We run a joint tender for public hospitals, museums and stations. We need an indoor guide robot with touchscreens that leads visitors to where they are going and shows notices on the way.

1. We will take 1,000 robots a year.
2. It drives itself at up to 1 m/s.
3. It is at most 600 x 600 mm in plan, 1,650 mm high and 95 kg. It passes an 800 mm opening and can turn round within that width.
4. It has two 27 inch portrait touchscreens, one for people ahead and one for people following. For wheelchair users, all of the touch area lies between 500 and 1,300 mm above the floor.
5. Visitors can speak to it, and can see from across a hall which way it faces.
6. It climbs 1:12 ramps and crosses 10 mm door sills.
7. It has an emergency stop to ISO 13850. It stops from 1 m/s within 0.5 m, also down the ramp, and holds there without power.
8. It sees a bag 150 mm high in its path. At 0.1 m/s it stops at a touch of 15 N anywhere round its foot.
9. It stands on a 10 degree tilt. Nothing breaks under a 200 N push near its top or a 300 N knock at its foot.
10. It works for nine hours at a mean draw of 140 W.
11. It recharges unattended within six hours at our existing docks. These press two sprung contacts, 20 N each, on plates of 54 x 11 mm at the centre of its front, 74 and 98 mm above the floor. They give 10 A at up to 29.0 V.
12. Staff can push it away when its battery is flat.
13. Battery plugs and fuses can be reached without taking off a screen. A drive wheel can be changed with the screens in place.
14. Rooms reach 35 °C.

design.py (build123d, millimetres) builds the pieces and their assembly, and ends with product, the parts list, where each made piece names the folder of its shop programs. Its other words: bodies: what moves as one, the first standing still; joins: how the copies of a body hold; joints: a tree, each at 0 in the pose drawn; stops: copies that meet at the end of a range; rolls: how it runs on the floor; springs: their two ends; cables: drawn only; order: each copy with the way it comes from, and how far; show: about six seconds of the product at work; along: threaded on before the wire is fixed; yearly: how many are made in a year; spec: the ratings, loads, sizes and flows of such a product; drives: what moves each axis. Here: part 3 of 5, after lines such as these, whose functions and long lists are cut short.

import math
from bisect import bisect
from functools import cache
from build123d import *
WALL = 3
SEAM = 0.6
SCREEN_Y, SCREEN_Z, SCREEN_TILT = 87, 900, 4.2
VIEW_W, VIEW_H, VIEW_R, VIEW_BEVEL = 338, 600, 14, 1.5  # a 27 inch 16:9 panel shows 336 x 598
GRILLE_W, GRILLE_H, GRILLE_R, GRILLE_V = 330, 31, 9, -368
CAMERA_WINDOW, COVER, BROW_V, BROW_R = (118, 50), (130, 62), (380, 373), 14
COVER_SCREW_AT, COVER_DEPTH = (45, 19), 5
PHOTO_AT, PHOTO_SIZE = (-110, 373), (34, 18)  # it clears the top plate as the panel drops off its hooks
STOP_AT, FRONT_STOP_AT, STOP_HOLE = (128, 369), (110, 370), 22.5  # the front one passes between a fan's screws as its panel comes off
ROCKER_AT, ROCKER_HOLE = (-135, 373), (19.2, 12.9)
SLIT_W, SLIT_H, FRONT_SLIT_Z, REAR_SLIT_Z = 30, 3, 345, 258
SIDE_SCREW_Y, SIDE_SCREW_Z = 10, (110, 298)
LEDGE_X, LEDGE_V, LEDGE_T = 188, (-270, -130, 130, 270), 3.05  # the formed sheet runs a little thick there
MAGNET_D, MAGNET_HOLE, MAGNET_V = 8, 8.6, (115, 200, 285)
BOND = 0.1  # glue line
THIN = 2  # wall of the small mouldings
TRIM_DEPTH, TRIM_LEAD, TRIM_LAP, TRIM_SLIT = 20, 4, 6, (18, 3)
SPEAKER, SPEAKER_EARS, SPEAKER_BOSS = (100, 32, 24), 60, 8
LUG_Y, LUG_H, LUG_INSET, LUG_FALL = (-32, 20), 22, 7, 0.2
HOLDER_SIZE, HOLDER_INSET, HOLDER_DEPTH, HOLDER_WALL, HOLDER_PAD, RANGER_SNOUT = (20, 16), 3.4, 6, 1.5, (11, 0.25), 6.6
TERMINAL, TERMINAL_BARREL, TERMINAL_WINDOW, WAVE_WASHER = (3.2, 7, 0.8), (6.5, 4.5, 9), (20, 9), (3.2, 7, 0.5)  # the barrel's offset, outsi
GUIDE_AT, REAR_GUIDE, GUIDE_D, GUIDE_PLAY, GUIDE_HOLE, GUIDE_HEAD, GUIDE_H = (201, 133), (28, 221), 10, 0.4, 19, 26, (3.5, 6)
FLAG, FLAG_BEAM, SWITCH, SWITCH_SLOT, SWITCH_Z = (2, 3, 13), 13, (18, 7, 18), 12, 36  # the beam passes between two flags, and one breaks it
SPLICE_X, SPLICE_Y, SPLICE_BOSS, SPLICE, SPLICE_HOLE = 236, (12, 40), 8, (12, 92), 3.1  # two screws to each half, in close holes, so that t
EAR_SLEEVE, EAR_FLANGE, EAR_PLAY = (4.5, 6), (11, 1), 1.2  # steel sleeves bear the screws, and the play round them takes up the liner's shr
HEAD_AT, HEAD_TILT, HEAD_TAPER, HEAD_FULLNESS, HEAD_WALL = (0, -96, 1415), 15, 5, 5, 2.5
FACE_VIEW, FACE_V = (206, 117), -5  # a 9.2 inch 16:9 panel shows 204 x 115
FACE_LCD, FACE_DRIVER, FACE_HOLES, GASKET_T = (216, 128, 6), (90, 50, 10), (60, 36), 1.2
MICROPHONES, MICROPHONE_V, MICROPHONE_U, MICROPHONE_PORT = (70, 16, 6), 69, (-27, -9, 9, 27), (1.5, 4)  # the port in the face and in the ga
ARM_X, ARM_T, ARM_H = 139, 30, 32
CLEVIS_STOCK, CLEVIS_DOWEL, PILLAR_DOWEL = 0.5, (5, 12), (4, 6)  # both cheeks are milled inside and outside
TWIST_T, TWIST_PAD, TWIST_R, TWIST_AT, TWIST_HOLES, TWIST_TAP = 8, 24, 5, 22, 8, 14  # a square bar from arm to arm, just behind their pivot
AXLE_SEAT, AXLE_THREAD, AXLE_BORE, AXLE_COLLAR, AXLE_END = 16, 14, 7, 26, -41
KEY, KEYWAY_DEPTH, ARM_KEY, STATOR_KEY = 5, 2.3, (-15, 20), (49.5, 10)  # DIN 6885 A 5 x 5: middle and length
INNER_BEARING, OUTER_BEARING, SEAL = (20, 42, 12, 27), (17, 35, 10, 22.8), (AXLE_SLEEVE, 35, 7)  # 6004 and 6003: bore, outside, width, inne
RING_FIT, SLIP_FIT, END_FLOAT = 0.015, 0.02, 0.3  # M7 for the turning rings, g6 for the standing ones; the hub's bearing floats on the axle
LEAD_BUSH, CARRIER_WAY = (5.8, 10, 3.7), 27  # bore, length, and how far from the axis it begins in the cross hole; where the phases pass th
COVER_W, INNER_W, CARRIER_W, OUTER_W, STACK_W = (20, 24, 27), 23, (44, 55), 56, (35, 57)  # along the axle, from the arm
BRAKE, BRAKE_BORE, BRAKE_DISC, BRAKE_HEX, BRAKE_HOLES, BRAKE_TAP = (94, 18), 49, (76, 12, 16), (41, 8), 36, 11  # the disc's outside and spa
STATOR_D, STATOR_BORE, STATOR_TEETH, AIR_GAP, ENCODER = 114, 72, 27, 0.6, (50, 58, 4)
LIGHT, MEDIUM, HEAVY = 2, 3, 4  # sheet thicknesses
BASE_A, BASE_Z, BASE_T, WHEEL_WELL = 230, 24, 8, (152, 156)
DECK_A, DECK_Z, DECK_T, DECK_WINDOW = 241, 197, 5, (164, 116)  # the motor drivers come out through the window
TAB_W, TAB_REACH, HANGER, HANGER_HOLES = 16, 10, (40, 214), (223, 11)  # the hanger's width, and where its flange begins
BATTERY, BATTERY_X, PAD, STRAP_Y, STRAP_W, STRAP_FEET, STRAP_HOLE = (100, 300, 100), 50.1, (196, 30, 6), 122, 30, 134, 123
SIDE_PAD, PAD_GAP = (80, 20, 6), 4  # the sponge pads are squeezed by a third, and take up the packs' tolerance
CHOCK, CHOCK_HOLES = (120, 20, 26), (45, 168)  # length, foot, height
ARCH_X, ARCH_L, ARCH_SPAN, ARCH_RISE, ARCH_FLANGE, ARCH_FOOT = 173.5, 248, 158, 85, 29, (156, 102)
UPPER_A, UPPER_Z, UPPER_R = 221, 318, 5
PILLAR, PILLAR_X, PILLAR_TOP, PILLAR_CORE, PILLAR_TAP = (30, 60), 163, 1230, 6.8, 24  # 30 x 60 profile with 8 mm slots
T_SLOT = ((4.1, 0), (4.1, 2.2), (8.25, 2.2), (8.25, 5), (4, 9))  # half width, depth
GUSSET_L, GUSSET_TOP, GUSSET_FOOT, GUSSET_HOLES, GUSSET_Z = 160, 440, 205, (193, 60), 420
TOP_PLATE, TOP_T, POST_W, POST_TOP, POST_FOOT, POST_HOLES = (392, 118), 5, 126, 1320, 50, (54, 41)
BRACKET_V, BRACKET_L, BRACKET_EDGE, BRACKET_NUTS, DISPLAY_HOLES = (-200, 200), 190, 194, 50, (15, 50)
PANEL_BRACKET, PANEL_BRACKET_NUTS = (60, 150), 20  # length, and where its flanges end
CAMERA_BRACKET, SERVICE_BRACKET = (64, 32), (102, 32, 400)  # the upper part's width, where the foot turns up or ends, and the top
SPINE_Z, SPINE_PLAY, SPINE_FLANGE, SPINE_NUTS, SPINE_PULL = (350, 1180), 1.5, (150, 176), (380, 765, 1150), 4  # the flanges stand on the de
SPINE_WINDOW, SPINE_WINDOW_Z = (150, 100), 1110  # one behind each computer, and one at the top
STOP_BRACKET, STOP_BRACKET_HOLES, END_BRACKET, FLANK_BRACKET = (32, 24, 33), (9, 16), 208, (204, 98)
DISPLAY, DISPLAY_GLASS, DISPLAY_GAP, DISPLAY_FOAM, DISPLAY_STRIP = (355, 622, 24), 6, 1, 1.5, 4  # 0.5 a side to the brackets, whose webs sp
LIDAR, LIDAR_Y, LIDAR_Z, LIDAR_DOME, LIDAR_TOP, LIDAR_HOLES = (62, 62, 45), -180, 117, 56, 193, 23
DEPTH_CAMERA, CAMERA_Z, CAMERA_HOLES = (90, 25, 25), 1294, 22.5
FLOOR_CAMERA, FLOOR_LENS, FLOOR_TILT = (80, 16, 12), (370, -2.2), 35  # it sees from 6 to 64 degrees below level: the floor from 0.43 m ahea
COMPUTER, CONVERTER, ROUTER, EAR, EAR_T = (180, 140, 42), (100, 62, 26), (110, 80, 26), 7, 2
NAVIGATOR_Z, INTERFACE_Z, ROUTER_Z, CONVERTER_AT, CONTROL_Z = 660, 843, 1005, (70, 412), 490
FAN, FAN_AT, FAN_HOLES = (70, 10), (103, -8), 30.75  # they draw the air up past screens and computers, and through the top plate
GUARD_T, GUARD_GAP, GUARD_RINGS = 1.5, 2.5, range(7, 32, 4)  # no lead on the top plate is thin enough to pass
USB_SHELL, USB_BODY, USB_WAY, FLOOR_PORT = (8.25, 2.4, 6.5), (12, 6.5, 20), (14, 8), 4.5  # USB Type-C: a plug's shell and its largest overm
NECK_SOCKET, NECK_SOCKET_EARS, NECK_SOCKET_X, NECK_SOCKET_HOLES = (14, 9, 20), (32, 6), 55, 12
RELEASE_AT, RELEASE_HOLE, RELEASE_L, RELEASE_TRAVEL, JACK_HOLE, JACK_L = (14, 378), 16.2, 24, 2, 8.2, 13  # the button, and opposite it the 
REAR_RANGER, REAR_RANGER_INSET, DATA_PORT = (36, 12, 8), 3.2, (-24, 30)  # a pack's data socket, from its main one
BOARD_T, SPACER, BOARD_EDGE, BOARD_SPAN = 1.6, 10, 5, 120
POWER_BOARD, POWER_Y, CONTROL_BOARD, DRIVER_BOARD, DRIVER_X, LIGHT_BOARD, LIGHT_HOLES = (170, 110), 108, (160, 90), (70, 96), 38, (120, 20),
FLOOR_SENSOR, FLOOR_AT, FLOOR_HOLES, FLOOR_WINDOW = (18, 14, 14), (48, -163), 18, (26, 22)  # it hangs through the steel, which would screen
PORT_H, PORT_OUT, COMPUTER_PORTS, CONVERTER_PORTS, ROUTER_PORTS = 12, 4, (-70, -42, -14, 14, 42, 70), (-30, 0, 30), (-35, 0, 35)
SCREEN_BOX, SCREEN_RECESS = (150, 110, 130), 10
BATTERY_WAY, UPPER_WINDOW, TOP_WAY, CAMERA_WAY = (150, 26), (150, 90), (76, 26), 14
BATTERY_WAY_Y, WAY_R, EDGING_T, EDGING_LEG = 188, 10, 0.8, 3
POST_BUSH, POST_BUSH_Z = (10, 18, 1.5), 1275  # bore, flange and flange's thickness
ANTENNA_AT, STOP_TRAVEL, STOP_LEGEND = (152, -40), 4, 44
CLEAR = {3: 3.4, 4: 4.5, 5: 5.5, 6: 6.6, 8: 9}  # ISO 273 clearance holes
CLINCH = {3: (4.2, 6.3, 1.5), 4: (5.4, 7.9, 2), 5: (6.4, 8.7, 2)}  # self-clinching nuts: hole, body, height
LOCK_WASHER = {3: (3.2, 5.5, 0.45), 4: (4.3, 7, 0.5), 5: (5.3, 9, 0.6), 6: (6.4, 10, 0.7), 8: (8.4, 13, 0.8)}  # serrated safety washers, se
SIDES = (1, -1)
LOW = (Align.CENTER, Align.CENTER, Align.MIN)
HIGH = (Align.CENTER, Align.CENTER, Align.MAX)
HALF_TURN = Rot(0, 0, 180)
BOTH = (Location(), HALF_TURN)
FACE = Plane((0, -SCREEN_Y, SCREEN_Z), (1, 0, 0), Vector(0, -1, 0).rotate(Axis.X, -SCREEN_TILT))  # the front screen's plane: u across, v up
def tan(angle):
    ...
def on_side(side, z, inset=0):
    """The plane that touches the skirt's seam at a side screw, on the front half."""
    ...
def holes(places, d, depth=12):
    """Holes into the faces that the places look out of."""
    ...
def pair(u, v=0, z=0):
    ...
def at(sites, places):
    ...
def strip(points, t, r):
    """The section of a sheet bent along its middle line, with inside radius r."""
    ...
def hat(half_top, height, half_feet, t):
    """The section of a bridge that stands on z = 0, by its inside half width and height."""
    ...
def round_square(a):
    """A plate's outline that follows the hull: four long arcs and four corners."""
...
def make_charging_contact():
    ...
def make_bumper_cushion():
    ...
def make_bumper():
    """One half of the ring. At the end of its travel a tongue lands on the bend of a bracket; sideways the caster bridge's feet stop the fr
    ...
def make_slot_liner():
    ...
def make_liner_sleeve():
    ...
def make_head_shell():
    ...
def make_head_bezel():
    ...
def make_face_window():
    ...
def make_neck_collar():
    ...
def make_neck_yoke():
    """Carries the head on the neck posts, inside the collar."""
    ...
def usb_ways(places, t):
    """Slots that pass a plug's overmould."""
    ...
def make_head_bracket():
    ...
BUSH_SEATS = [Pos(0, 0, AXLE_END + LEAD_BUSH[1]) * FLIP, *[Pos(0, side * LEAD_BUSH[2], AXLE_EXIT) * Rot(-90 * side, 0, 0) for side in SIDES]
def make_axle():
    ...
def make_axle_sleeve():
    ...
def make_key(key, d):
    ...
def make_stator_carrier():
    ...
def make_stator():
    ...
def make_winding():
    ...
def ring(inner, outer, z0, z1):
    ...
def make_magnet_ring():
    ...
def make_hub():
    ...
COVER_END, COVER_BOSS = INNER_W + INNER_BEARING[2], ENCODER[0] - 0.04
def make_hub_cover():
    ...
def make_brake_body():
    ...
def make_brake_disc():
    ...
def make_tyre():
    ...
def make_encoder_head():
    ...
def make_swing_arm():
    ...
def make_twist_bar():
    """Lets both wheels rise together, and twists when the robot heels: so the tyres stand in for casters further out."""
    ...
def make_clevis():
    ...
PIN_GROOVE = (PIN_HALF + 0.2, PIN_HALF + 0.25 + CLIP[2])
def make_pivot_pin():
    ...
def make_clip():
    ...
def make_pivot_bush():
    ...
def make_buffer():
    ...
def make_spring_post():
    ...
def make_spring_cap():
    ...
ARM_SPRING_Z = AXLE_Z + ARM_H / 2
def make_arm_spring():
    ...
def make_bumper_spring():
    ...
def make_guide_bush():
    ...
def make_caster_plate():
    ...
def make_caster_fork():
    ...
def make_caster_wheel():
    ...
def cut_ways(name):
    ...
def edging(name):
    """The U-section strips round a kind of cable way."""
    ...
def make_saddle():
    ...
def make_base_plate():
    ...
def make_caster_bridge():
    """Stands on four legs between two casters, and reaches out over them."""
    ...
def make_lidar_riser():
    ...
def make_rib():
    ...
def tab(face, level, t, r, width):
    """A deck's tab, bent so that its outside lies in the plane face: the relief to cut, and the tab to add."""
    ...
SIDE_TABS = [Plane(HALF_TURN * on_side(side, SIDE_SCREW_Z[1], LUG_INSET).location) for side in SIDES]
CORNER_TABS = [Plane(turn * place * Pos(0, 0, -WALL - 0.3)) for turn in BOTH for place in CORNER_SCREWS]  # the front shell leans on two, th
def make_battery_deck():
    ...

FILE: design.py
def make_skirt_hanger():
    """Carries the skirts' lower screw, and comes off to let the wheel out."""
    face = Plane(Pos(0, SIDE_SCREW_Y) * on_side(1, SIDE_SCREW_Z[0], LUG_INSET).location)
    level, middle = DECK_Z - HEAVY / 2, face.from_local_coords((0, 0, -HEAVY / 2))
    knee, tip = middle + face.y_dir * ((level - middle.Z) / face.y_dir.Z), middle - face.y_dir * TAB_REACH
    with BuildPart() as hanger:
        extrude(Plane.XZ * strip([(HANGER[1], level), (knee.X, level), (tip.X, tip.Z)], HEAVY, HEAVY), amount=HANGER[0] / 2, both=True)
        holes([face.location], 3, HEAVY + 1)
        holes(HANGER_SCREWS, CLEAR[5])
    return hanger.part


def make_battery_pad():
    return block(PAD, 3)


def make_side_pad():
    return block(SIDE_PAD, 3)


def make_battery_strap():
    with BuildPart() as strap:
        extrude(Plane.XZ * Pos(0, DECK_TOP) * hat(STRAP_X, STRAP_Z - DECK_TOP, STRAP_FEET, MEDIUM), amount=STRAP_W / 2, both=True)
        holes(STRAP_SCREWS, CLEAR[5])
    return strap.part


def make_battery_chock():
    length, foot, height = CHOCK
    y, low = CHOCK_Y + LIGHT / 2, DECK_TOP + LIGHT / 2
    with BuildPart() as chock:
        extrude(Plane.YZ * strip([(y, DECK_TOP + height), (y, low), (y + foot, low)], LIGHT, LIGHT), amount=length / 2, both=True)
        holes(CHOCK_SCREWS, CLEAR[5])
    return chock.part


def make_arch():
    low, high = DECK_TOP + MEDIUM / 2, UPPER_Z - MEDIUM / 2
    with BuildPart() as arch:
        extrude(Plane.XZ * strip([(ARCH_X - ARCH_FLANGE, low), (ARCH_X, low), (ARCH_X, high), (ARCH_X + ARCH_FLANGE, high)], MEDIUM, MEDIUM), amount=ARCH_L / 2, both=True)
        with BuildSketch(Plane.YZ):
            with Locations((0, DECK_TOP)):
                RectangleRounded(ARCH_SPAN, 2 * ARCH_RISE, 45)
        extrude(amount=2 * ARCH_X, mode=Mode.SUBTRACT)
        holes(ARCH_SCREWS, CLEAR[5])
        holes(GUSSET_SCREWS, CLINCH[5][0])
    return arch.part


def make_upper_deck():
    with BuildPart() as deck:
        with BuildSketch(Plane.XY.offset(UPPER_Z)):
            add(round_square(UPPER_A))
        extrude(amount=HEAVY)
        for name in ("Side edging", "Middle edging", "Rear edging"):
            cut_ways(name)
        for face in SIDE_TABS + CORNER_TABS:
            relief, tongue = tab(face, UPPER_Z + HEAVY / 2, HEAVY, UPPER_R, TAB_W)
            add(relief, mode=Mode.SUBTRACT)
            add(tongue)
        holes(PILLAR_FOOT_SCREWS, CLEAR[8])
        holes(at(BOTH, GUSSET_SCREWS), CLEAR[5])
        holes([face.location for face in SIDE_TABS + CORNER_TABS[2:]], 3, HEAVY + 1)
        holes(SPACERS[1], 3)
    return deck.part


def pillar_section():
    """The profile's outline and its middle hollow."""
    half_x, half_y = PILLAR[0] / 2, PILLAR[1] / 2
    groove = [(-w, d) for w, d in T_SLOT] + [(w, d) for w, d in T_SLOT[::-1]]
    half = [(half_x - d, y + w) for y in (-SLOT_Y, SLOT_Y) for w, d in groove] + [(half_x, half_y - 1), (half_x - 1, half_y)]
    half += [(-w, half_y - d) for w, d in groove] + [(1 - half_x, half_y), (-half_x, half_y - 1)]
    void = [(half_x - 3, -4), (half_x - 3, 4), (4, 9), (-4, 9), (3 - half_x, 4), (3 - half_x, -4), (-4, -9), (4, -9)]
    return half + [(-x, -y) for x, y in half], void


PILLAR_DOWELS = at([Pos(-PILLAR_X, 0, -UPPER_TOP)], BRACKET_DOWELS)


def make_pillar():
    outline, void = pillar_section()
    length = PILLAR_TOP - UPPER_TOP
    with BuildPart() as pillar:
        with BuildSketch():
            Polygon(*outline, align=None)
            Polygon(*void, align=None, mode=Mode.SUBTRACT)
            with Locations((0, SLOT_Y), (0, -SLOT_Y)):
                Circle(PILLAR_CORE / 2, mode=Mode.SUBTRACT)
        extrude(amount=length)
        holes([end * Pos(0, side * SLOT_Y) for end in (FLIP, Pos(0, 0, length)) for side in SIDES], 8, PILLAR_TAP)
        holes(PILLAR_DOWELS, PILLAR_DOWEL[0], 4)
    return pillar.part


def make_slot_nut():
    with BuildPart() as nut:
        with BuildSketch(Plane.YZ):
            half = [(3.9, -0.6), (3.9, -T_SLOT[1][1]), (7.5, -T_SLOT[1][1]), (7.5, -4.8), (4.5, -7.5)]
            Polygon(*half, *[(-y, z) for y, z in half[::-1]], align=None)
        extrude(amount=11, both=True)
        with Locations((7, 0, 2 - T_SLOT[-1][1])):  # its spring ball keeps it where it is put
            Sphere(2)
        holes([Location()], 5)
    return nut.part

def make_gusset():
    web, low = PILLAR_OUT + MEDIUM / 2, UPPER_TOP + MEDIUM / 2
    with BuildPart() as gusset:
        extrude(Plane.XZ * strip([(GUSSET_FOOT, low), (web, low), (web, GUSSET_TOP)], MEDIUM, MEDIUM), amount=GUSSET_L / 2, both=True)
        with BuildSketch(Plane.YZ):
            half = [(GUSSET_L / 2, UPPER_Z), (GUSSET_L / 2, UPPER_TOP + 25), (PILLAR[1] / 2, GUSSET_TOP)]
            Polygon(*half, *[(-y, z) for y, z in half[::-1]], align=None)
        extrude(amount=GUSSET_FOOT, mode=Mode.INTERSECT)
        holes(GUSSET_SCREWS + at(GUSSET_NUTS, [Pos(0, 0, MEDIUM)]), CLEAR[5])
    return gusset.part


def make_top_plate():
    with BuildPart() as plate:
        with BuildSketch(Plane.XY.offset(PILLAR_TOP)):
            RectangleRounded(*TOP_PLATE, 20)
            with Locations(*pair(*FAN_AT)):
                Circle(FAN[0] / 2 - 2, mode=Mode.SUBTRACT)
        extrude(amount=TOP_T)
        cut_ways("Neck edging")
        holes(PILLAR_TOP_SCREWS, CLEAR[8])
        holes(at(BOTH, POST_SCREWS), 5)
        holes(ANTENNAS, 6)
        usb_ways(NECK_SOCKETS, TOP_T)
        holes(at(NECK_SOCKETS, NECK_SOCKET_SCREWS), CLEAR[3])
        holes(at(FANS, FAN_SCREWS), 4, FAN[1] + TOP_T)
    return plate.part


def make_neck_post():
    y, low = POST_FACE.position.Y + HEAVY / 2, TOP_Z + HEAVY / 2
    with BuildPart() as post:
        extrude(Plane.YZ * strip([(-POST_FOOT, low), (y, low), (y, POST_TOP)], HEAVY, HEAVY), amount=POST_W / 2, both=True)
        holes(POST_SCREWS, CLEAR[5])
        holes(YOKE_SCREWS, 4)
        holes(at([CAMERA_SEAT], CAMERA_SCREWS), CLEAR[3])
        holes([CAMERA_SEAT, *POST_BUSH_SEATS], CAMERA_WAY)
    return post.part


def shoulder_bracket(points, width, shoulder):
    """A bent strip whose foot lies on a neck post's foot, and which narrows above the shoulder."""
    with BuildPart() as bracket:
        extrude(Plane.YZ * strip(points, LIGHT, LIGHT), amount=POST_W / 2, both=True)
        with BuildSketch(Plane.XZ):
            with Locations(*pair(POST_W / 2, shoulder)):
                Rectangle(POST_W - width, POST_W, align=(Align.CENTER, Align.MIN))
        extrude(amount=POST_W, mode=Mode.SUBTRACT)
        holes(POST_SCREWS, CLEAR[5])
    return bracket.part


SHOULDER_Z = TOP_Z + HEAVY + LIGHT / 2


def make_camera_bracket():
    width, y = CAMERA_BRACKET
    middle, top = ((FLOOR_CAMERA_SEAT * Pos(0, v, -LIGHT / 2)).position for v in (0, FLOOR_CAMERA[1] / 2))
    with BuildPart() as bracket:
        add(shoulder_bracket([(-POST_FOOT, SHOULDER_Z), (-y, SHOULDER_Z), (-y, middle.Z + (middle.Y + y) / tan(FLOOR_TILT)), (top.Y, top.Z)], width, SHOULDER_Z + 8))
        holes(at([FLOOR_CAMERA_SEAT], FLOOR_CAMERA_SCREWS), CLEAR[3], LIGHT)
    return bracket.part


def make_service_bracket():
    width, y, v = SERVICE_BRACKET
    top = FACE.from_local_coords((0, v, -COVER_DEPTH - LIGHT / 2))
    with BuildPart() as bracket:
        add(shoulder_bracket([(-y, SHOULDER_Z), (top.Y - (top.Z - SHOULDER_Z) * tan(SCREEN_TILT), SHOULDER_Z), (top.Y, top.Z)], width, SHOULDER_Z + 30))
        holes(at([FACES[0] * SERVICE_SEAT], SERVICE_SCREWS), CLINCH[3][0])
        holes([FACES[0] * RELEASE_SEAT], RELEASE_HOLE, LIGHT)  # IEC 60947-5-1, size 16
        holes([FACES[0] * JACK_SEAT], JACK_HOLE, LIGHT)
    return bracket.part


def pillar_channel(level, v, length, depth, w, edge, cuts):
    """A channel on the pillar's outer face, with a flange at w below each screen's plane. cuts: holes in its front half."""
    web = PILLAR_OUT + LIGHT / 2
    across = Plane(FACE.location * Pos(0, v) * Rot(90, 0, 0))
    ends = [FACE.from_local_coords((0, v + side * length / 2, -depth)) for side in SIDES]
    with BuildPart() as bracket:
        extrude(across * strip([(web, -depth), (web, -w - LIGHT / 2), (edge, -w - LIGHT / 2)], LIGHT, LIGHT), amount=length / 2, both=True)
        for places, d in cuts:
            holes(places, d, w + LIGHT)
        mirror(about=Plane.XZ)
        with BuildSketch(Plane.YZ.offset(PILLAR_OUT)):
            Polygon(*[(end.Y, end.Z) for end in ends], *[(-end.Y, end.Z) for end in ends[::-1]], align=None)
        extrude(amount=LIGHT)
        holes(at(BRACKET_SEATS[level], [Pos(0, 0, LIGHT)]), CLEAR[5])
        holes([BRACKET_DOWELS[level] * Pos(0, 0, LIGHT)], PILLAR_DOWEL[0] + 0.2)
    return bracket.part


def screen_bracket(level):
    """Holds both screens' edges, and both column shells on its flanges."""
    return pillar_channel(level, BRACKET_V[level], BRACKET_L, DISPLAY[2], LEDGE_T, BRACKET_EDGE, [(at([FACE.location], DISPLAY_SCREWS), CLEAR[4]), (LEDGE_SCREWS, CLINCH[3][0])])


def make_panel_bracket():
    """Both black panels are screwed to it through their sound slots."""
    return pillar_channel(2, GRILLE_V, PANEL_BRACKET[0], 2 * TRIM_DEPTH, TRIM_DEPTH + THIN, PANEL_BRACKET[1], [(at([FACE.location], TRIM_SCREWS), CLINCH[4][0])])


def make_lower_screen_bracket():
    return screen_bracket(0)


def make_upper_screen_bracket():
    return screen_bracket(1)


def make_board_plate():
    leg, flange = PILLAR_IN - SPINE_PLAY - LIGHT / 2, (PILLAR[1] + LIGHT) / 2
    half = [(leg, 0), (leg, flange), (SPINE_FLANGE[1], flange)]
    with BuildPart() as plate:
        extrude(Plane.XY.offset(UPPER_TOP) * strip([(-x, y) for x, y in half[::-1]] + half, LIGHT, LIGHT), amount=SPINE_Z[1] - UPPER_TOP, dir=(0, 0, 1))
        with Locations((0, 0, SPINE_Z[0])):
            Box(2 * SPINE_FLANGE[0], 2 * PILLAR[1], SPINE_Z[0], align=HIGH, mode=Mode.SUBTRACT)
        cut_ways("Board plate edging")
        with BuildSketch(Plane.XZ):
            with Locations(*[(0, z) for z in (NAVIGATOR_Z, INTERFACE_Z, SPINE_WINDOW_Z)]):
                RectangleRounded(*SPINE_WINDOW, WAY_R)
        extrude(amount=LIGHT, both=True, mode=Mode.SUBTRACT)
        for seat in SPINE_SEATS:
            with BuildSketch(Plane(seat)):
                SlotCenterToCenter(SPINE_PULL, CLEAR[5], rotation=90)
            extrude(amount=LIGHT, mode=Mode.SUBTRACT)
        holes(UNIT_SCREWS, CLINCH[4][0])
        holes(SPACERS[2], CLINCH[3][0])
    return plate.part


def make_bumper_bracket():
    width, foot, height = STOP_BRACKET
    y, low = HEAVY / 2, BASE_Z + HEAVY / 2
    with BuildPart() as bracket:
        extrude(Plane.YZ * strip([(y, BASE_Z + height), (y, low), (y + foot, low)], HEAVY, HEAVY), amount=width / 2, both=True)
        holes(STOP_FOOT_SCREWS, CLEAR[4])
        holes([SPRING_GUIDE], 4)
        holes(at([SWITCH_SEAT], SWITCH_SCREWS), 3)
    return bracket.part


def make_bumper_link():
    with BuildPart() as link:
        with BuildSketch():
            SlotOverall(*SPLICE[::-1], rotation=90)
        extrude(amount=LIGHT)
        holes(SPLICE_SCREWS, SPLICE_HOLE)
    return link.part


# ---------------------------------------------------------------- boards and bought electrics
def board(size, mounts, d=3.2):
    with BuildPart() as laminate:
        with BuildSketch():
            RectangleRounded(*size, 2)
        extrude(amount=BOARD_T)
        holes(mounts, d)
    return laminate.part


def make_power_board():
    return board(POWER_BOARD, board_holes(POWER_BOARD, BOARD_T))


def make_control_board():
    return board(CONTROL_BOARD, board_holes(CONTROL_BOARD, BOARD_T))


def make_motor_driver():
    return board(DRIVER_BOARD, board_holes(DRIVER_BOARD, BOARD_T))


def make_light_board():
    return board(LIGHT_BOARD, pair(LIGHT_HOLES, 0, BOARD_T), 2.7)


def block(size, radius, z=0):
    """A case with round upright edges that stands on z."""
    with BuildPart() as case:
        with BuildSketch(Plane.XY.offset(z)):
            RectangleRounded(*size[:2], radius)
        extrude(amount=size[2])
    return case.part


def cased_unit(size, fins, ports):
    """A finned case with a flange at each side, and a row of sockets along its top and its bottom."""
    with BuildPart() as unit:
        add(block(size, 3))
        add(block((size[0] + 4 * EAR, size[1], EAR_T), 3))
        holes(ears(size), CLEAR[4])
        if fins:
            with Locations((0, 0, size[2])), GridLocations(8, 1, int(size[0] / 8) - 1, 1):
                Box(5, size[1], 2 * fins, mode=Mode.SUBTRACT)
        with Locations(*[(u, side * size[1] / 2, PORT_H) for u in ports for side in SIDES]):
            Box(12, 2 * PORT_OUT, 9)
    return unit.part


def make_screen_glass():
    return block((*DISPLAY[:2], DISPLAY_GLASS - DISPLAY_GAP), 3, -DISPLAY_GLASS)


def make_screen_gasket():
    with BuildPart() as gasket:
        with BuildSketch(Plane.XY.offset(-DISPLAY_GAP)):
            RectangleRounded(VIEW_W + 2 * DISPLAY_STRIP, VIEW_H + 2 * DISPLAY_STRIP, VIEW_R + DISPLAY_STRIP)
            RectangleRounded(VIEW_W, VIEW_H, VIEW_R, mode=Mode.SUBTRACT)
        extrude(amount=DISPLAY_FOAM)
    return gasket.part


def make_screen_chassis():
    with BuildPart() as chassis:
        add(block((*DISPLAY[:2], DISPLAY[2] - DISPLAY_GLASS), 3, -DISPLAY[2]))
        with BuildSketch(Plane.XY.offset(-DISPLAY[2])):
            RectangleRounded(DISPLAY[0] - 30, DISPLAY[1] - 30, 10)
            with Locations((0, SCREEN_BOX[2])):
                RectangleRounded(*SCREEN_BOX[:2], 6, mode=Mode.SUBTRACT)
        extrude(amount=SCREEN_RECESS, mode=Mode.SUBTRACT)
        holes(DISPLAY_SCREWS, 4, LIGHT + 9)
    return chassis.part


def make_face_display():
    with BuildPart() as display:
        add(block(FACE_LCD, 2))
        add(block(FACE_DRIVER, 2, -FACE_DRIVER[2]))
        holes(FACE_SCREWS, 3, LIGHT + 4.5)
    return display.part


def make_face_gasket():
    with BuildPart() as gasket:
        with BuildSketch(Plane.XY.offset(FACE_LCD[2])):
            RectangleRounded(*FACE_LCD[:2], 2)
            RectangleRounded(*FACE_VIEW, 3, mode=Mode.SUBTRACT)
        extrude(amount=GASKET_T)
    return gasket.part


def usb_shell():
    return block(USB_SHELL, 1, -USB_SHELL[2])


def make_usb_plug():
    with BuildPart() as plug:
        add(block(USB_BODY, 2.5))
        add(usb_shell())
    return plug.part


def make_neck_socket():
    with BuildPart() as socket:
        add(block(NECK_SOCKET, 3, -NECK_SOCKET[2]))
        add(block((NECK_SOCKET_EARS[0], NECK_SOCKET[1], NECK_SOCKET_EARS[1]), 4, -NECK_SOCKET_EARS[1]))
        add(usb_shell(), mode=Mode.SUBTRACT)
        holes(pair(NECK_SOCKET_HOLES), 3, NECK_SOCKET_EARS[1])
    return socket.part


def make_microphone_array():
    with BuildPart() as array:
        add(block(MICROPHONES, 1))
        add(MICROPHONE_SOCKET * block((USB_SHELL[0] + 1.5, USB_SHELL[1] + 1.5, USB_SHELL[2]), 1.5, -USB_SHELL[2]))
        add(MICROPHONE_SOCKET * usb_shell(), mode=Mode.SUBTRACT)
        holes([Pos(u, 0, MICROPHONES[2]) for u in MICROPHONE_U], 1, 1)
    return array.part


def make_microphone_gasket():
    """Seals each microphone to its own port."""
    with BuildPart() as gasket:
        add(block((*MICROPHONES[:2], GASKET_T), 2, MICROPHONES[2]))
        holes([Pos(u, 0, MICROPHONES[2] + GASKET_T) for u in MICROPHONE_U], MICROPHONE_PORT[1])
    return gasket.part


def make_ring_terminal():
    reach, across, length = TERMINAL_BARREL
    with BuildPart() as terminal:
        with BuildSketch():
            Circle(TERMINAL[1] / 2)
            Rectangle(reach, across, align=(Align.MIN, Align.CENTER))
            Circle(TERMINAL[0] / 2, mode=Mode.SUBTRACT)
        extrude(amount=TERMINAL[2])
        with Locations((reach, 0)):
            Cylinder(across / 2, length, align=LOW)
    return terminal.part


def make_battery():
    with BuildPart() as pack:
        add(block(BATTERY, 6))
        with Locations((0, BATTERY[1] / 2, BATTERY[2] / 2)):
            Box(26, 2 * PORT_OUT, 16)
            with Locations((DATA_PORT[0], 0, DATA_PORT[1])):
                Box(12, 2 * PORT_OUT, 8)
    return pack.part


def make_lidar():
    with BuildPart() as lidar:
        add(block(LIDAR, 6))
        top = LIDAR_TOP - LIDAR_Z
        revolve(turned([(0, 0), (LIDAR_DOME / 2, 0), (LIDAR_DOME / 2, LIDAR[2] + 5), (LIDAR_DOME / 2 - 2, LIDAR[2] + 5), (LIDAR_DOME / 2 - 5, top - 3), (LIDAR_DOME / 2 - 8, top), (0, top)]), Axis.Z)
        holes(LIDAR_SCREWS, 3, MEDIUM + 7)
        with Locations((0, LIDAR[1] / 2, 20)):
            Box(14, 2 * PORT_OUT, 14)
    return lidar.part


def make_depth_camera():
    with BuildPart() as camera:
        with BuildSketch():
            SlotOverall(*DEPTH_CAMERA[:2])
        extrude(amount=DEPTH_CAMERA[2])
        fillet(camera.edges().group_by(Axis.Z)[-1], 2)
        holes([Pos(u, 0, DEPTH_CAMERA[2]) for u in (-32, -12, 2, 18, 32)], 10, 1.5)
        holes(CAMERA_SCREWS, 3, HEAVY + 5)
    return camera.part


def make_cable_bush():
    bore, flange, t = POST_BUSH
    seat = CAMERA_WAY / 2 + RING_FIT
    with BuildPart() as bush:
        revolve(turned([(bore / 2, 0), (seat - 0.5, 0), (seat, -0.5), (seat, -HEAVY), (flange / 2, -HEAVY), (flange / 2, -HEAVY - t), (bore / 2, -HEAVY - t)]), Axis.Z)
    return bush.part


def make_floor_camera():
    with BuildPart() as camera:
        with BuildSketch():
            SlotOverall(*FLOOR_CAMERA[:2])
        extrude(amount=FLOOR_CAMERA[2])
        fillet(camera.edges().group_by(Axis.Z)[-1], 2)
        holes([Pos(u, 0, FLOOR_CAMERA[2]) for u in (-30, -10, 10, 30)], 8, 1)
        holes(FLOOR_CAMERA_SCREWS, 3, LIGHT + 5)
        add(FLOOR_CAMERA_PORT * usb_shell(), mode=Mode.SUBTRACT)
    return camera.part


def make_photo_camera():
    with BuildPart() as camera:
        add(block((PHOTO_SIZE[1] + 6, PHOTO_SIZE[0] + 6, 12), 4, -12))
        with BuildSketch():
            SlotOverall(PHOTO_SIZE[0] - SEAM, PHOTO_SIZE[1] - SEAM, rotation=90)
        extrude(amount=WALL)
        holes([Pos(0, 0, WALL)], 10, 1.5)
    return camera.part


def make_range_sensor():
    """Its window lies flush in the skin."""
    with BuildPart() as sensor:
        add(block((HOLDER_SIZE[0] - 2 * HOLDER_WALL - 0.5, HOLDER_SIZE[1] - 2 * HOLDER_WALL - 0.5, HOLDER_DEPTH), 1, -HOLDER_INSET - HOLDER_WALL - HOLDER_DEPTH))
        Cylinder(RANGER_SNOUT / 2, HOLDER_INSET + HOLDER_WALL, align=HIGH)
    return sensor.part


def make_rear_range_sensor():
    """Its window fills the rear skirt's slit, which is routed level."""
    lean = Rot(math.degrees(math.asin(Plane(REAR_RANGER_SEAT).z_dir.Z)), 0, 0)
    with BuildPart() as sensor:
        add(block(REAR_RANGER, 2, -REAR_RANGER_INSET - REAR_RANGER[2]))
        with BuildSketch(Plane(lean * Pos(0, 0, -BOND * 2))):
            SlotOverall(SLIT_W - SEAM, SLIT_H - SEAM)
        extrude(amount=-2 * WALL)
    return sensor.part


def make_floor_sensor():
    with BuildPart() as sensor:
        add(block(FLOOR_SENSOR, 2, -BASE_T))
        add(block((2 * FLOOR_HOLES + 8, FLOOR_SENSOR[1], EAR_T), 2))
        holes(FLOOR_SCREWS, CLEAR[3])
    return sensor.part


def make_bumper_switch():
    with BuildPart() as switch:
        add(block(SWITCH, 0.5))
        add(block((STOP_BRACKET[0], SWITCH[1], EAR_T), 1))
        with Locations((0, 0, EAR_T + 1)):
            Box(SWITCH_SLOT, SWITCH[1], SWITCH[2], align=LOW, mode=Mode.SUBTRACT)
        holes(SWITCH_SCREWS, CLEAR[3])
    return switch.part


def make_speaker():
    with BuildPart() as speaker:
        add(block(SPEAKER, 6))
        add(block((2 * SPEAKER_EARS + 10, 12, EAR_T), 4, SPEAKER_BOSS))
        with BuildSketch():
            SlotOverall(SPEAKER[0] - 10, SPEAKER[1] - 8)
        extrude(amount=4, taper=45, mode=Mode.SUBTRACT)
        holes(pair(SPEAKER_EARS, 0, SPEAKER_BOSS + EAR_T), CLEAR[3])
    return speaker.part


def make_fan_frame():
    with BuildPart() as frame:
        add(block((FAN[0], FAN[0], FAN[1]), 4))
        Hole(FAN[0] / 2 - 2)
        Cylinder(15, 2.5, align=LOW)
        Cylinder(4, FAN[1] - 3, align=LOW)
        with PolarLocations(0, 2):
            Box(FAN[0] - 2, 4, 2, align=LOW, rotation=(0, 0, 45))
            Box(FAN[0] - 2, 4, 2, align=LOW, rotation=(0, 0, -45))
        holes(FAN_SCREWS, CLEAR[4], FAN[1])
    return frame.part


def make_fan_rotor():
    with BuildPart() as rotor:
        revolve(turned([(4.05, 2.6), (15, 2.6), (15, FAN[1] - 1), (0, FAN[1] - 1), (0, FAN[1] - 2.9), (4.05, FAN[1] - 2.9)]), Axis.Z)
        with Locations((0, 0, FAN[1] / 2 + 1)), PolarLocations(FAN[0] / 4 + 5, 7):
            Box(FAN[0] / 2 - 17, FAN[1] - 3, 1.2, rotation=(45, 0, 0))
    return rotor.part


def make_fan_guard():
    with BuildPart() as guard:
        with BuildSketch(Plane.XY.offset(FAN[1])):
            RectangleRounded(FAN[0], FAN[0], 4)
            for radius in GUARD_RINGS[::-1]:
                Circle(radius + GUARD_GAP, mode=Mode.SUBTRACT)
                Circle(radius)
            for angle in (45, -45):
                Rectangle(FAN[0], 2, rotation=angle)
        extrude(amount=GUARD_T)
        holes(at(FAN_SCREWS, [Pos(0, 0, GUARD_T)]), CLEAR[4])
    return guard.part


def make_antenna():
    with BuildPart() as antenna:
        revolve(turned([(0, -TOP_T), (3, -TOP_T), (3, 0), (6, 0), (6, 14), (4.5, 16), (3.5, 60), (0, 61)]), Axis.Z)
    return antenna.part


def make_stop_switch():
    with BuildPart() as switch:
        revolve(turned([(0, -38), (10, -38), (10, -14), (11, -14), (11, 1), (14, 1), (14, 6), (7, 6), (7, -8), (0, -8)]), Axis.Z)
    return switch.part


def make_stop_button():
    with BuildPart() as button:
        revolve(turned([(0, -8 + STOP_TRAVEL), (6.95, -8 + STOP_TRAVEL), (6.95, 6.5 + STOP_TRAVEL), (14.5, 6.5 + STOP_TRAVEL), (14.5, 18), (11, 21.5), (0, 23)]), Axis.Z)
    return button.part


def make_release_switch():
    with BuildPart() as switch:
        revolve(turned([(0, -RELEASE_L), (7, -RELEASE_L), (7, -12), (8, -12), (8, 0), (9, 0), (9, 2), (6, 2), (6, -4), (0, -4)]), Axis.Z)
    return switch.part


def make_release_button():
    with BuildPart() as button:
        revolve(turned([(0, RELEASE_TRAVEL - 4), (5.95, RELEASE_TRAVEL - 4), (5.95, 3.5), (5.4, 4), (0, 4)]), Axis.Z)
    return button.part


def make_service_jack():
    with BuildPart() as jack:
        revolve(turned([(0, -JACK_L), (3.25, -JACK_L), (3.25, -8), (4, -8), (4, 0), (5, 0), (5, 2), (2.8, 2), (2.8, -7), (1, -7), (1, 1), (0, 1)]), Axis.Z)
    return jack.part


def make_rocker_switch():
    with BuildPart() as switch:
        add(block((19, 12.7, 11), 0.5, -11))
        add(block((21, 15, 2), 1))
        add(block((7.8, 4.8, 6), 0.5, -17))
        with BuildSketch(Plane.XZ):
            Polygon((-8.3, 2), (8.3, 2), (8.3, 5), (0, 3), (-8.3, 3), align=None)
            with Locations(*pair(9.5, -WALL - 1)):  # the catches
                Rectangle(1.2, 2)
        extrude(amount=5, both=True)
    return switch.part


# ---------------------------------------------------------------- standard parts
HEADS = {"ISO7380": {3: (5.7, 1.65), 4: (7.6, 2.2), 5: (9.5, 2.75), 6: (10.5, 3.3)}, "ISO4762": {3: (5.5, 3), 5: (8.5, 5), 6: (10, 6), 8: (13, 8)}, "ISO10642": {3: (6.7, 1.86), 5: (11.2, 3.1)}, "TAPPING": {2.2: (4.2, 1.8), 2.9: (5.5, 2.4)}}


@cache
def screw(name):
    standard, size = name.split()
    d, length = map(float, size.lstrip("M").split("x"))
    across, high = HEADS[standard][d]
    head = {"ISO10642": [(d / 2, -high), (across / 2, 0), (0, 0)], "ISO4762": [(d / 2, 0), (across / 2, 0), (across / 2, high), (0, high)]}.get(
        standard, [(d / 2, 0), (across / 2, 0), (across / 2, 0.2 * high), (0.4 * across, 0.7 * high), (0.22 * across, high), (0, high)])
    with BuildPart() as body:
        revolve(turned([(0, -length), (0.4 * d, -length), (d / 2, 0.12 * d - length), *head]), Axis.Z)
        with BuildSketch(Plane.XY.offset(head[-1][1])):
            RegularPolygon(0.32 * d, 6, major_radius=False)
        extrude(amount=-0.6 * high, mode=Mode.SUBTRACT)
    return body.part


def nut(d, flats, high):
    with BuildPart() as body:
        with BuildSketch():
            RegularPolygon(flats / 2, 6, major_radius=False)
            Circle(d / 2, mode=Mode.SUBTRACT)
        extrude(amount=high)
    return body.part


def dowel(d, length):
    with BuildPart() as pin:
        Cylinder(d / 2, length, align=LOW)
        chamfer(pin.edges().filter_by(GeomType.CIRCLE), d / 10)
    return pin.part


def make_magnet():
    with BuildPart() as disc:
        Cylinder(MAGNET_D / 2, WALL, align=LOW)
    return disc.part


def clinch_nut(d):
    shank, across, high = CLINCH[d]
    with BuildPart() as body:
        revolve(turned([(d / 2, -0.9), (shank / 2, -0.9), (shank / 2, 0), (across / 2, 0), (across / 2, high), (d / 2, high)]), Axis.Z)
    return body.part


def make_spacer():
    with BuildPart() as spacer:
        with BuildSketch():
            RegularPolygon(2.75, 6, major_radius=False)
        extrude(amount=SPACER)
        Cylinder(1.5, 5, align=HIGH)
        holes([Pos(0, 0, SPACER)], 3, 6.5)
    return spacer.part


def bearing_rings(size):
    bore, outside, width, middle = size
    return ring(bore, middle, 0, width), ring(middle + 0.5, outside, 0, width)


def reflected(place):
    """The like place behind the plane y = 0."""
    plane = Plane(place)
    return Plane(*(Vector(v.X, -v.Y, v.Z) for v in (plane.origin, plane.x_dir, plane.z_dir))).location


SIDE_SCREWS_ON = at([HALF_TURN], SIDE_SCREWS)
NUT_SEATS = at(BOTH, GUSSET_NUTS + sum(BRACKET_SEATS, [])) + SPINE_SEATS
PANEL_NUTS = behind([FACE.location * TRIM_SCREWS[0]], THIN + LIGHT)
SCREWS = {  # each job's screw, and where it bears on the work. Machine screws without a lock washer are precoated with threadlocker
    "hub covers": ("ISO4762 M3x10", at(WHEELS, COVER_SCREWS)),
    "brakes": ("ISO4762 M5x40", at(WHEELS, BRAKE_SCREWS)),
    "clevises": ("ISO7380 M6x12", at(CLEVISES, CLEVIS_SCREWS)),
    "bumper links": ("TAPPING 2.9x9.5", at(SPLICES, SPLICE_SCREWS)),
    "bumper guides": ("ISO7380 M5x12", at(GUIDES, [Pos(0, 0, GUIDE_H[1])])),
    "bumper switches": ("ISO7380 M3x6", at(at(SWITCH_BRACKETS, [SWITCH_SEAT]), SWITCH_SCREWS)),
    "bumper brackets": ("ISO7380 M4x12", at(STOP_BRACKETS, STOP_FOOT_SCREWS)),
    "spring guides": ("ISO7380 M4x25", at(STOP_BRACKETS, [SPRING_GUIDE])),
    "floor sensors": ("ISO7380 M3x8", at(FLOOR_SEATS, FLOOR_SCREWS)),
    "twist bar": ("ISO4762 M6x20", at(at(ARMS, TWIST_TAPS), [Pos(0, 0, TWIST_T)])),
    "contact stay": ("ISO7380 M5x10", STAY_SCREWS),
    "casters": ("ISO7380 M5x10", at(at(BOTH, CASTERS[2:]), CASTER_SCREWS)),
    "caster bridges": ("ISO7380 M5x12", at(BOTH, BRIDGE_SCREWS)),
    "drivers": ("ISO7380 M3x6", at(SPACERS[0], [Pos(0, 0, SPACER + BOARD_T)])),
    "rib feet": ("ISO7380 M5x8", at(RIBS, RIB_FOOT_SCREWS)),
    "lidar": ("ISO7380 M3x8", at([LIDAR_SEAT], LIDAR_SCREWS)),
    "riser": ("ISO7380 M4x8", RISER_SCREWS),
    "spring posts": ("ISO4762 M6x16", at(POSTS, [Pos(0, 0, HEAVY)])),
    "spring caps": ("ISO7380 M5x40", at(POSTS, SPRING_CAP_SCREWS)),
    "hangers": ("ISO7380 M5x10", at(HANGERS, HANGER_SCREWS)),
    "light boards": ("TAPPING 2.2x6.5", at(LIGHT_SEATS, at(pair(LIGHT_HOLES), [FLIP]))),
    "liner": ("ISO7380 M4x8", at(TRAY_SCREWS, [Pos(0, 0, EAR_FLANGE[1])])),
    "battery deck": ("ISO10642 M5x12", at(RIBS, RIB_TOP_SCREWS)),
    "chocks": ("ISO7380 M5x8", at(BOTH, CHOCK_SCREWS)),
    "straps": ("ISO7380 M5x8", at(STRAPS, STRAP_SCREWS)),
    "arches": ("ISO7380 M5x8", at(BOTH, ARCH_SCREWS)),

    "pillar feet": ("ISO4762 M8x25", PILLAR_FOOT_SCREWS),
    "gussets": ("ISO7380 M5x10", at(at(BOTH, GUSSET_NUTS), [Pos(0, 0, MEDIUM)])),
    "upper deck": ("ISO7380 M5x16", at(BOTH, GUSSET_SCREWS)),
    "board plate": ("ISO7380 M5x10", at(SPINE_SEATS, [Pos(0, 0, LIGHT)])),
    "fans": ("ISO7380 M4x16", at(at(FANS, FAN_SCREWS), [Pos(0, 0, GUARD_T)])),
    "neck sockets": ("ISO7380 M3x10", at(NECK_SOCKETS, NECK_SOCKET_SCREWS)),
    "power board": ("ISO7380 M3x6", at(SPACERS[1], [Pos(0, 0, SPACER + BOARD_T)])),
    "control board": ("ISO7380 M3x6", at(SPACERS[2], [Pos(0, 0, SPACER + BOARD_T)])),
    "units": ("ISO7380 M4x8", UNIT_SCREWS),
    "top plate": ("ISO4762 M8x25", PILLAR_TOP_SCREWS),
    "depth camera": ("ISO7380 M3x8", at([CAMERA_SEAT], CAMERA_SCREWS)),
    "floor camera": ("ISO7380 M3x6", at([FLOOR_CAMERA_SEAT], FLOOR_CAMERA_SCREWS)),
    "neck posts": ("ISO7380 M5x12", at(BOTH, POST_SCREWS)),
    "brackets": ("ISO7380 M5x10", at(at(BOTH, sum(BRACKET_SEATS, [])), [Pos(0, 0, LIGHT)])),
    "screens": ("ISO7380 M4x8", at(FACES, DISPLAY_SCREWS)),
    "contacts": ("ISO7380 M3x6", at(at([DOCK], CONTACT_SEATS), CONTACT_SCREWS)),
    "terminals": ("ISO7380 M3x5", at(TERMINALS, [Pos(0, 0, TERMINAL[2] + WAVE_WASHER[2])])),
    "skirts": ("ISO10642 M3x12", SIDE_SCREWS_ON),
    "column shells": ("ISO10642 M3x8", at(BOTH, LEDGE_SCREWS) + at([HALF_TURN], CORNER_SCREWS)),
    "face display": ("ISO7380 M3x6", at([FACE_SEAT], FACE_SCREWS)),
    "head": ("ISO7380 M4x12", HEAD_SCREWS),
    "head bezel": ("TAPPING 2.9x9.5", at([HEAD.location], BEZEL_SCREWS)),
    "yoke": ("ISO7380 M4x8", at(BOTH, YOKE_SCREWS)),
    "panels": ("ISO7380 M4x10", at(FACES, TRIM_SCREWS)),
    "service cover": ("ISO10642 M3x12", at([FACES[1] * SERVICE_SEAT], SERVICE_SCREWS)),
    "speakers": ("TAPPING 2.9x9.5", at(at(FACES, [SPEAKER_SEAT]), pair(SPEAKER_EARS, 0, SPEAKER_BOSS + EAR_T)))}
LOCKED = {  # these screws clamp less than their diameter of metal, and each carries a lock washer, captive under its head: its size, and where they lie
    job: (int(SCREWS[job][0].split("M")[1][0]), SCREWS[job][1]) for job in (
        "clevises", "contact stay", "casters", "rib feet", "riser", "spring posts", "hangers", "liner", "chocks", "straps", "arches",
        "pillar feet", "gussets", "board plate", "units", "top plate", "floor camera", "brackets", "screens", "face display", "yoke")}
NUTS = {  # each job's size of clinch nut, and where they bear
    "battery deck": (5, behind(SCREWS["battery deck"][1], DECK_T + MEDIUM)),
    "upper deck": (5, behind(SCREWS["upper deck"][1], HEAVY + 2 * MEDIUM)),
    "units": (4, behind(UNIT_SCREWS, EAR_T + LIGHT)),
    "head": (4, behind(HEAD_SCREWS, 2 * (LIGHT + HEAD_WALL))),
    "control board": (3, behind(SPACERS[2], LIGHT)),
    "service cover": (3, behind(SCREWS["service cover"][1], WALL + COVER_DEPTH + LIGHT)),
    "panel brackets": (4, at(BOTH, [*PANEL_NUTS, reflected(PANEL_NUTS[0])])),
    **{f"{level} brackets": (3, at(BOTH, seats + [reflected(seat) for seat in seats])) for level, seats in zip(("lower", "upper"), LEDGE_NUTS)}}
SCREW_KINDS = {"ISO7380": "Button screw", "ISO4762": "Cap screw", "ISO10642": "Countersunk screw", "TAPPING": "Tapping screw"}


def placed(places, piece):
    return [place * piece for place in places]


def screws(name):
    lift = {job: LOCK_WASHER[d][2] for job, (d, _) in LOCKED.items()}
    return [place * Pos(0, 0, lift.get(job, 0)) * screw(name) for job, (kind, places) in SCREWS.items() if kind == name for place in places]


def lock_washers(d):
    bore, across, t = LOCK_WASHER[d]
    return placed([place for size, places in LOCKED.values() if size == d for place in places], ring(bore, across, 0, t))


def clinch_nuts(d):
    return placed([place for size, places in NUTS.values() if size == d for place in places], clinch_nut(d))


if __name__ == "__main__":
    inner_rings, outer_rings = bearing_rings(INNER_BEARING), bearing_rings(OUTER_BEARING)
    assembly = Compound(children=[
        Location() * make_base_plate(),  # Base plate-1
        Location() * make_front_column_shell(),  # Front column shell-1
        HALF_TURN * make_rear_column_shell(),  # Rear column shell-1
        Location() * make_front_skirt(),  # Front skirt-1
        HALF_TURN * make_rear_skirt(),  # Rear skirt-1
        FACES[0] * make_front_panel(),  # Front panel-1
        FACES[1] * make_rear_panel(),  # Rear panel-1
        FACES[0] * Pos(0, BROW_V[0]) * make_camera_window(),  # Camera window-1
        FACES[1] * SERVICE_SEAT * make_service_cover(),  # Service cover-1
        *placed(at(FACES, HOOKS), make_panel_hook()),  # Panel hook
        *placed(BOTH, make_side_lap()),  # Side lap
        *placed(BOTH, make_waist_lap()),  # Waist lap
        *placed(FACES, make_slot_trim()),  # Slot trim
        Location() * make_slot_liner(),  # Slot liner-1
        *placed(TRAY_SCREWS, make_liner_sleeve()),  # Liner sleeve
        *placed(LENS_SEATS, make_front_lens()),  # Front lens
        HALF_TURN * make_rear_lens(),  # Rear lens-1
        *placed(LUGS, make_skirt_lug()),  # Skirt lug
        *placed(RANGERS, make_sensor_holder()),  # Sensor holder
        DOCK * make_contact_holder(),  # Contact holder-1
        *placed(at([DOCK], CONTACT_SEATS), make_charging_contact()),  # Charging contact
        Location() * make_contact_stay(),  # Contact stay-1
        *placed(TERMINALS, make_ring_terminal()),  # Ring terminal
        *placed(at(TERMINALS, [Pos(0, 0, TERMINAL[2])]), ring(*WAVE_WASHER[:2], 0, WAVE_WASHER[2])),  # Terminal washer
        *placed(BOTH, make_bumper()),  # Bumper
        *placed(BOTH, make_bumper_cushion()),  # Bumper cushion
        *placed(SPLICES, make_bumper_link()),  # Bumper link
        *placed(GUIDES, make_guide_bush()),  # Guide bush
        *placed(STOP_BRACKETS, make_bumper_bracket()),  # Bumper bracket
        *placed(at(STOP_BRACKETS, [STOP_FACE]), make_bumper_spring()),  # Bumper spring
        HEAD.location * make_head_shell(),  # Head shell-1
        HEAD.location * make_head_bezel(),  # Head bezel-1
        HEAD.location * make_face_window(),  # Face window-1
        FACE_SEAT * make_face_gasket(),  # Face gasket-1
        Location() * make_head_bracket(),  # Head bracket-1
        Location() * make_neck_collar(),  # Neck collar-1
        Location() * make_neck_yoke(),  # Neck yoke-1
        *placed(WHEELS, make_axle()),  # Axle
        *placed(WHEELS, make_axle_sleeve()),  # Axle sleeve
        *placed(at(WHEELS, BUSH_SEATS), ring(LEAD_BUSH[0], AXLE_BORE - 0.04, 0, LEAD_BUSH[1])),  # Lead grommet
        *placed(WHEELS, make_key(ARM_KEY, AXLE_SEAT)),  # Arm key
        *placed(WHEELS, make_key(STATOR_KEY, INNER_BEARING[0])),  # Stator key
        *placed(WHEELS, make_stator_carrier()),  # Stator carrier
        *placed(WHEELS, make_stator()),  # Stator
        *placed(WHEELS, make_winding()),  # Stator winding
        *placed(WHEELS, make_magnet_ring()),  # Magnet ring
        *placed(WHEELS, make_hub()),  # Hub
        *placed(WHEELS, make_hub_cover()),  # Hub cover
        *placed(WHEELS, make_tyre()),  # Tyre
        *placed(WHEELS, make_brake_body()),  # Brake body
        *placed(WHEELS, make_brake_disc()),  # Brake disc
        *placed(at(WHEELS, [Pos(0, 0, INNER_W)]), inner_rings[0]),  # Cover bearing inner ring
        *placed(at(WHEELS, [Pos(0, 0, INNER_W)]), inner_rings[1]),  # Cover bearing outer ring
        *placed(at(WHEELS, [Pos(0, 0, OUTER_W)]), outer_rings[0]),  # Hub bearing inner ring
        *placed(at(WHEELS, [Pos(0, 0, OUTER_W)]), outer_rings[1]),  # Hub bearing outer ring
        *placed(WHEELS, ring(SEAL[0], SEAL[1], BRAKE_HEX[1] + 0.5, BRAKE_HEX[1] + 0.5 + SEAL[2])),  # Shaft seal
        *placed(WHEELS, ring(ENCODER[0], ENCODER[1], COVER_END - ENCODER[2], COVER_END)),  # Encoder ring
        *placed(WHEELS, make_encoder_head()),  # Encoder head
        *placed(at(WHEELS, [Pos(0, 0, -ARM_T - 2.5)]), ring(15, 28, 0, 2.5)),  # Axle washer
        *placed(at(WHEELS, [Pos(0, 0, -ARM_T - 9.5)]), nut(AXLE_THREAD, 21, 7)),  # Axle nut
        *placed(ARMS, make_swing_arm()),  # Swing arm
        *placed(at(ARMS, [ARM_EYE * FLIP, ARM_EYE]), make_pivot_bush()),  # Pivot bush
        *placed(at(ARMS, BUFFER_SEATS), make_buffer()),  # Rubber buffer
        TWIST_BAR * make_twist_bar(),  # Twist bar-1
        *placed(CLEVISES, make_clevis()),  # Clevis
        *placed(at(at(CLEVISES, CLEVIS_DOWELS), [Pos(0, 0, -CLEVIS_DOWEL[1])]), dowel(*CLEVIS_DOWEL)),  # Clevis dowel
        *placed(PIVOTS, make_pivot_pin()),  # Pivot pin
        *placed(at(PIVOTS, [Pos(0, 0, PIN_GROOVE[0]) * Rot(0, 0, -90)]), make_clip()),  # Pivot clip
        *placed(pair(ARM_X, SPRING_Y, ARM_SPRING_Z), make_arm_spring()),  # Arm spring
        *placed(POSTS, make_spring_post()),  # Spring post
        *placed(POSTS, make_spring_cap()),  # Spring cap
        *placed(BOTH, make_caster_bridge()),  # Caster bridge
        *placed(CASTERS, make_caster_plate()),  # Caster plate
        *placed(CASTERS, make_caster_fork()),  # Caster fork
        *placed(CASTERS, make_caster_wheel()),  # Caster wheel
        *placed(RIBS, make_rib()),  # Rib
        Location() * make_lidar_riser(),  # Lidar riser-1
        Location() * make_battery_deck(),  # Battery deck-1
        *placed(HANGERS, make_skirt_hanger()),  # Skirt hanger
        *placed(at(STRAPS, [Pos(0, 0, DECK_TOP), Pos(0, 0, STRAP_Z - PAD[2])]), make_battery_pad()),  # Battery pad
        *placed(STRAPS, make_battery_strap()),  # Battery strap
        *placed(at(STRAPS, STRAP_PADS) + at(BOTH, [CHOCK_PAD]), make_side_pad()),  # Side pad
        *placed(BOTH, make_battery_chock()),  # Battery chock
        *placed(BOTH, make_arch()),  # Arch
        Location() * make_upper_deck(),  # Upper deck-1
        *placed(at(BOTH, [Pos(PILLAR_X, 0, UPPER_TOP)]), make_pillar()),  # Pillar
        *placed(at(at(BOTH, BRACKET_DOWELS), [Pos(0, 0, -PILLAR_DOWEL[1] / 2)]), dowel(*PILLAR_DOWEL)),  # Pillar dowel
        *placed(NUT_SEATS, make_slot_nut()),  # Slot nut
        *placed(BOTH, make_gusset()),  # Gusset
        Location() * make_board_plate(),  # Board plate-1
        Location() * make_top_plate(),  # Top plate-1
        *placed(BOTH, make_neck_post()),  # Neck post
        *placed(BOTH, make_lower_screen_bracket()),  # Lower screen bracket
        *placed(BOTH, make_upper_screen_bracket()),  # Upper screen bracket
        *placed(BOTH, make_panel_bracket()),  # Panel bracket
        Location() * make_camera_bracket(),  # Camera bracket-1
        HALF_TURN * make_service_bracket(),  # Service bracket-1
        *placed(FACES, make_screen_glass()),  # Screen glass
        *placed(FACES, make_screen_chassis()),  # Screen chassis
        *placed(FACES, make_screen_gasket()),  # Screen gasket
        FACE_SEAT * make_face_display(),  # Face display-1
        *placed(pair(BATTERY_X, 0, BATTERY_Z), make_battery()),  # Battery
        POWER * make_power_board(),  # Power board-1
        CONTROL * make_control_board(),  # Control board-1
        *placed(DRIVERS, make_motor_driver()),  # Motor driver
        *placed(LIGHT_SEATS, make_light_board()),  # Light board
        *placed(sum(SPACERS, []), make_spacer()),  # Spacer
        NAVIGATOR * cased_unit(COMPUTER, 12, COMPUTER_PORTS),  # Navigation computer-1
        INTERFACE * cased_unit(COMPUTER, 12, COMPUTER_PORTS),  # Interface computer-1
        ROUTER_SEAT * cased_unit(ROUTER, 0, ROUTER_PORTS),  # Router-1
        CONVERTERS[0] * cased_unit(CONVERTER, 6, CONVERTER_PORTS),  # Converter 19 V-1
        CONVERTERS[1] * cased_unit(CONVERTER, 6, CONVERTER_PORTS),  # Converter 12 V-1
        LIDAR_SEAT * make_lidar(),  # Lidar-1
        CAMERA_SEAT * make_depth_camera(),  # Depth camera-1
        FLOOR_CAMERA_SEAT * make_floor_camera(),  # Floor camera-1
        FACES[0] * Pos(*PHOTO_AT) * make_photo_camera(),  # Photo camera-1
        *placed(RANGERS, make_range_sensor()),  # Range sensor
        REAR_RANGER_SEAT * make_rear_range_sensor(),  # Rear range sensor-1
        *placed(FLOOR_SEATS, make_floor_sensor()),  # Magnetic floor sensor
        *placed(at(SWITCH_BRACKETS, [SWITCH_SEAT]), make_bumper_switch()),  # Bumper switch
        MICROPHONE_SEAT * make_microphone_array(),  # Microphone array-1
        MICROPHONE_SEAT * make_microphone_gasket(),  # Microphone gasket-1
        *placed(at(FACES, [SPEAKER_SEAT]), make_speaker()),  # Speaker
        *placed(FANS, make_fan_frame()),  # Fan frame
        *placed(FANS, make_fan_rotor()),  # Fan rotor
        *placed(FANS, make_fan_guard()),  # Fan guard
        *placed(NECK_SOCKETS, make_neck_socket()),  # Neck socket
        *placed(USB_PLUGS, make_usb_plug()),  # USB plug
        *placed(ANTENNAS, make_antenna()),  # Antenna
        *placed(STOP_SEATS, make_stop_switch()),  # Stop switch
        *placed(STOP_SEATS, make_stop_button()),  # Stop button
        *placed(STOP_SEATS, ring(STOP_HOLE, STOP_LEGEND, 0, 1)),  # Stop legend
        *placed(STOP_SEATS, ring(22, 29, -WALL - 6, -WALL)),  # Stop nut
        FACES[1] * Pos(*ROCKER_AT, WALL) * Rot(0, 0, 90) * make_rocker_switch(),  # Power switch-1
        FACES[1] * RELEASE_SEAT * make_release_switch(),  # Release switch-1
        FACES[1] * RELEASE_SEAT * make_release_button(),  # Release button-1
        FACES[1] * RELEASE_SEAT * Pos(0, 0, -LIGHT - 3) * nut(16, 19, 3),  # Release nut-1
        FACES[1] * JACK_SEAT * make_service_jack(),  # Service jack-1
        FACES[1] * JACK_SEAT * Pos(0, 0, -LIGHT - 2) * nut(8, 10, 2),  # Jack nut-1
        *placed(at(at(FACES, MAGNETS), [Pos(0, 0, -WALL)]), make_magnet()),  # Magnet
        *placed(SADDLES, make_saddle()),  # Cable saddle
        *placed(at([HALF_TURN], POST_BUSH_SEATS), make_cable_bush()),  # Cable bush
        *edging("Rib edging"),  # Rib edging
        *edging("Deck edging"),  # Deck edging
        *edging("Side edging"),  # Side edging
        *edging("Middle edging"),  # Middle edging
        *edging("Rear edging"),  # Rear edging
        *edging("Board plate edging"),  # Board plate edging
        *edging("Neck edging"),  # Neck edging
        *clinch_nuts(3),  # Clinch nut M3
        *clinch_nuts(4),  # Clinch nut M4
        *clinch_nuts(5),  # Clinch nut M5
        *lock_washers(3),  # Lock washer M3
        *lock_washers(4),  # Lock washer M4
        *lock_washers(5),  # Lock washer M5
        *lock_washers(6),  # Lock washer M6
        *lock_washers(8),  # Lock washer M8
        *screws("ISO7380 M3x5"),  # Button screw M3x5
        *screws("ISO7380 M3x6"),  # Button screw M3x6
        *screws("ISO7380 M3x8"),  # Button screw M3x8
        *screws("ISO7380 M3x10"),  # Button screw M3x10
        *screws("ISO7380 M4x8"),  # Button screw M4x8
        *screws("ISO7380 M4x10"),  # Button screw M4x10
        *screws("ISO7380 M4x12"),  # Button screw M4x12
        *screws("ISO7380 M4x16"),  # Button screw M4x16
        *screws("ISO7380 M4x25"),  # Button screw M4x25
        *screws("ISO7380 M5x8"),  # Button screw M5x8
        *screws("ISO7380 M5x10"),  # Button screw M5x10
        *screws("ISO7380 M5x12"),  # Button screw M5x12
        *screws("ISO7380 M5x16"),  # Button screw M5x16
        *screws("ISO7380 M5x40"),  # Button screw M5x40
        *screws("ISO7380 M6x12"),  # Button screw M6x12
        *screws("ISO4762 M3x10"),  # Cap screw M3x10
        *screws("ISO4762 M5x40"),  # Cap screw M5x40
        *screws("ISO4762 M6x16"),  # Cap screw M6x16
        *screws("ISO4762 M6x20"),  # Cap screw M6x20
        *screws("ISO4762 M8x25"),  # Cap screw M8x25
        *screws("ISO10642 M3x8"),  # Countersunk screw M3x8
        *screws("ISO10642 M3x12"),  # Countersunk screw M3x12
        *screws("ISO10642 M5x12"),  # Countersunk screw M5x12
        *screws("TAPPING 2.2x6.5"),  # Tapping screw 2.2x6.5
        *screws("TAPPING 2.9x9.5"),  # Tapping screw 2.9x9.5
    ])


# ---------------------------------------------------------------- order of assembly
UP, DOWN, FRONT, REAR = (0, 0, 1), (0, 0, -1), (0, -1, 0), (0, 1, 0)


def each(piece, *numbers):
    return [f"{piece}-{k}" for k in numbers or (1, 2)]


def put(copies, way=None, travel=30):
    step = {"put": [copies] if isinstance(copies, str) else copies}
    return step | {"from": [round(value, 5) for value in way], "travel": travel} if way else step


def built(name, steps, way, travel):
    """A group that is built aside and then put in."""
    return [{"group": name, "steps": steps}, put("@" + name, way, travel)]


def outward(place):
    return tuple(Plane(place).z_dir)


def screw_piece(name):
    return f"{SCREW_KINDS[name.split()[0]]} {name.split()[1]}"
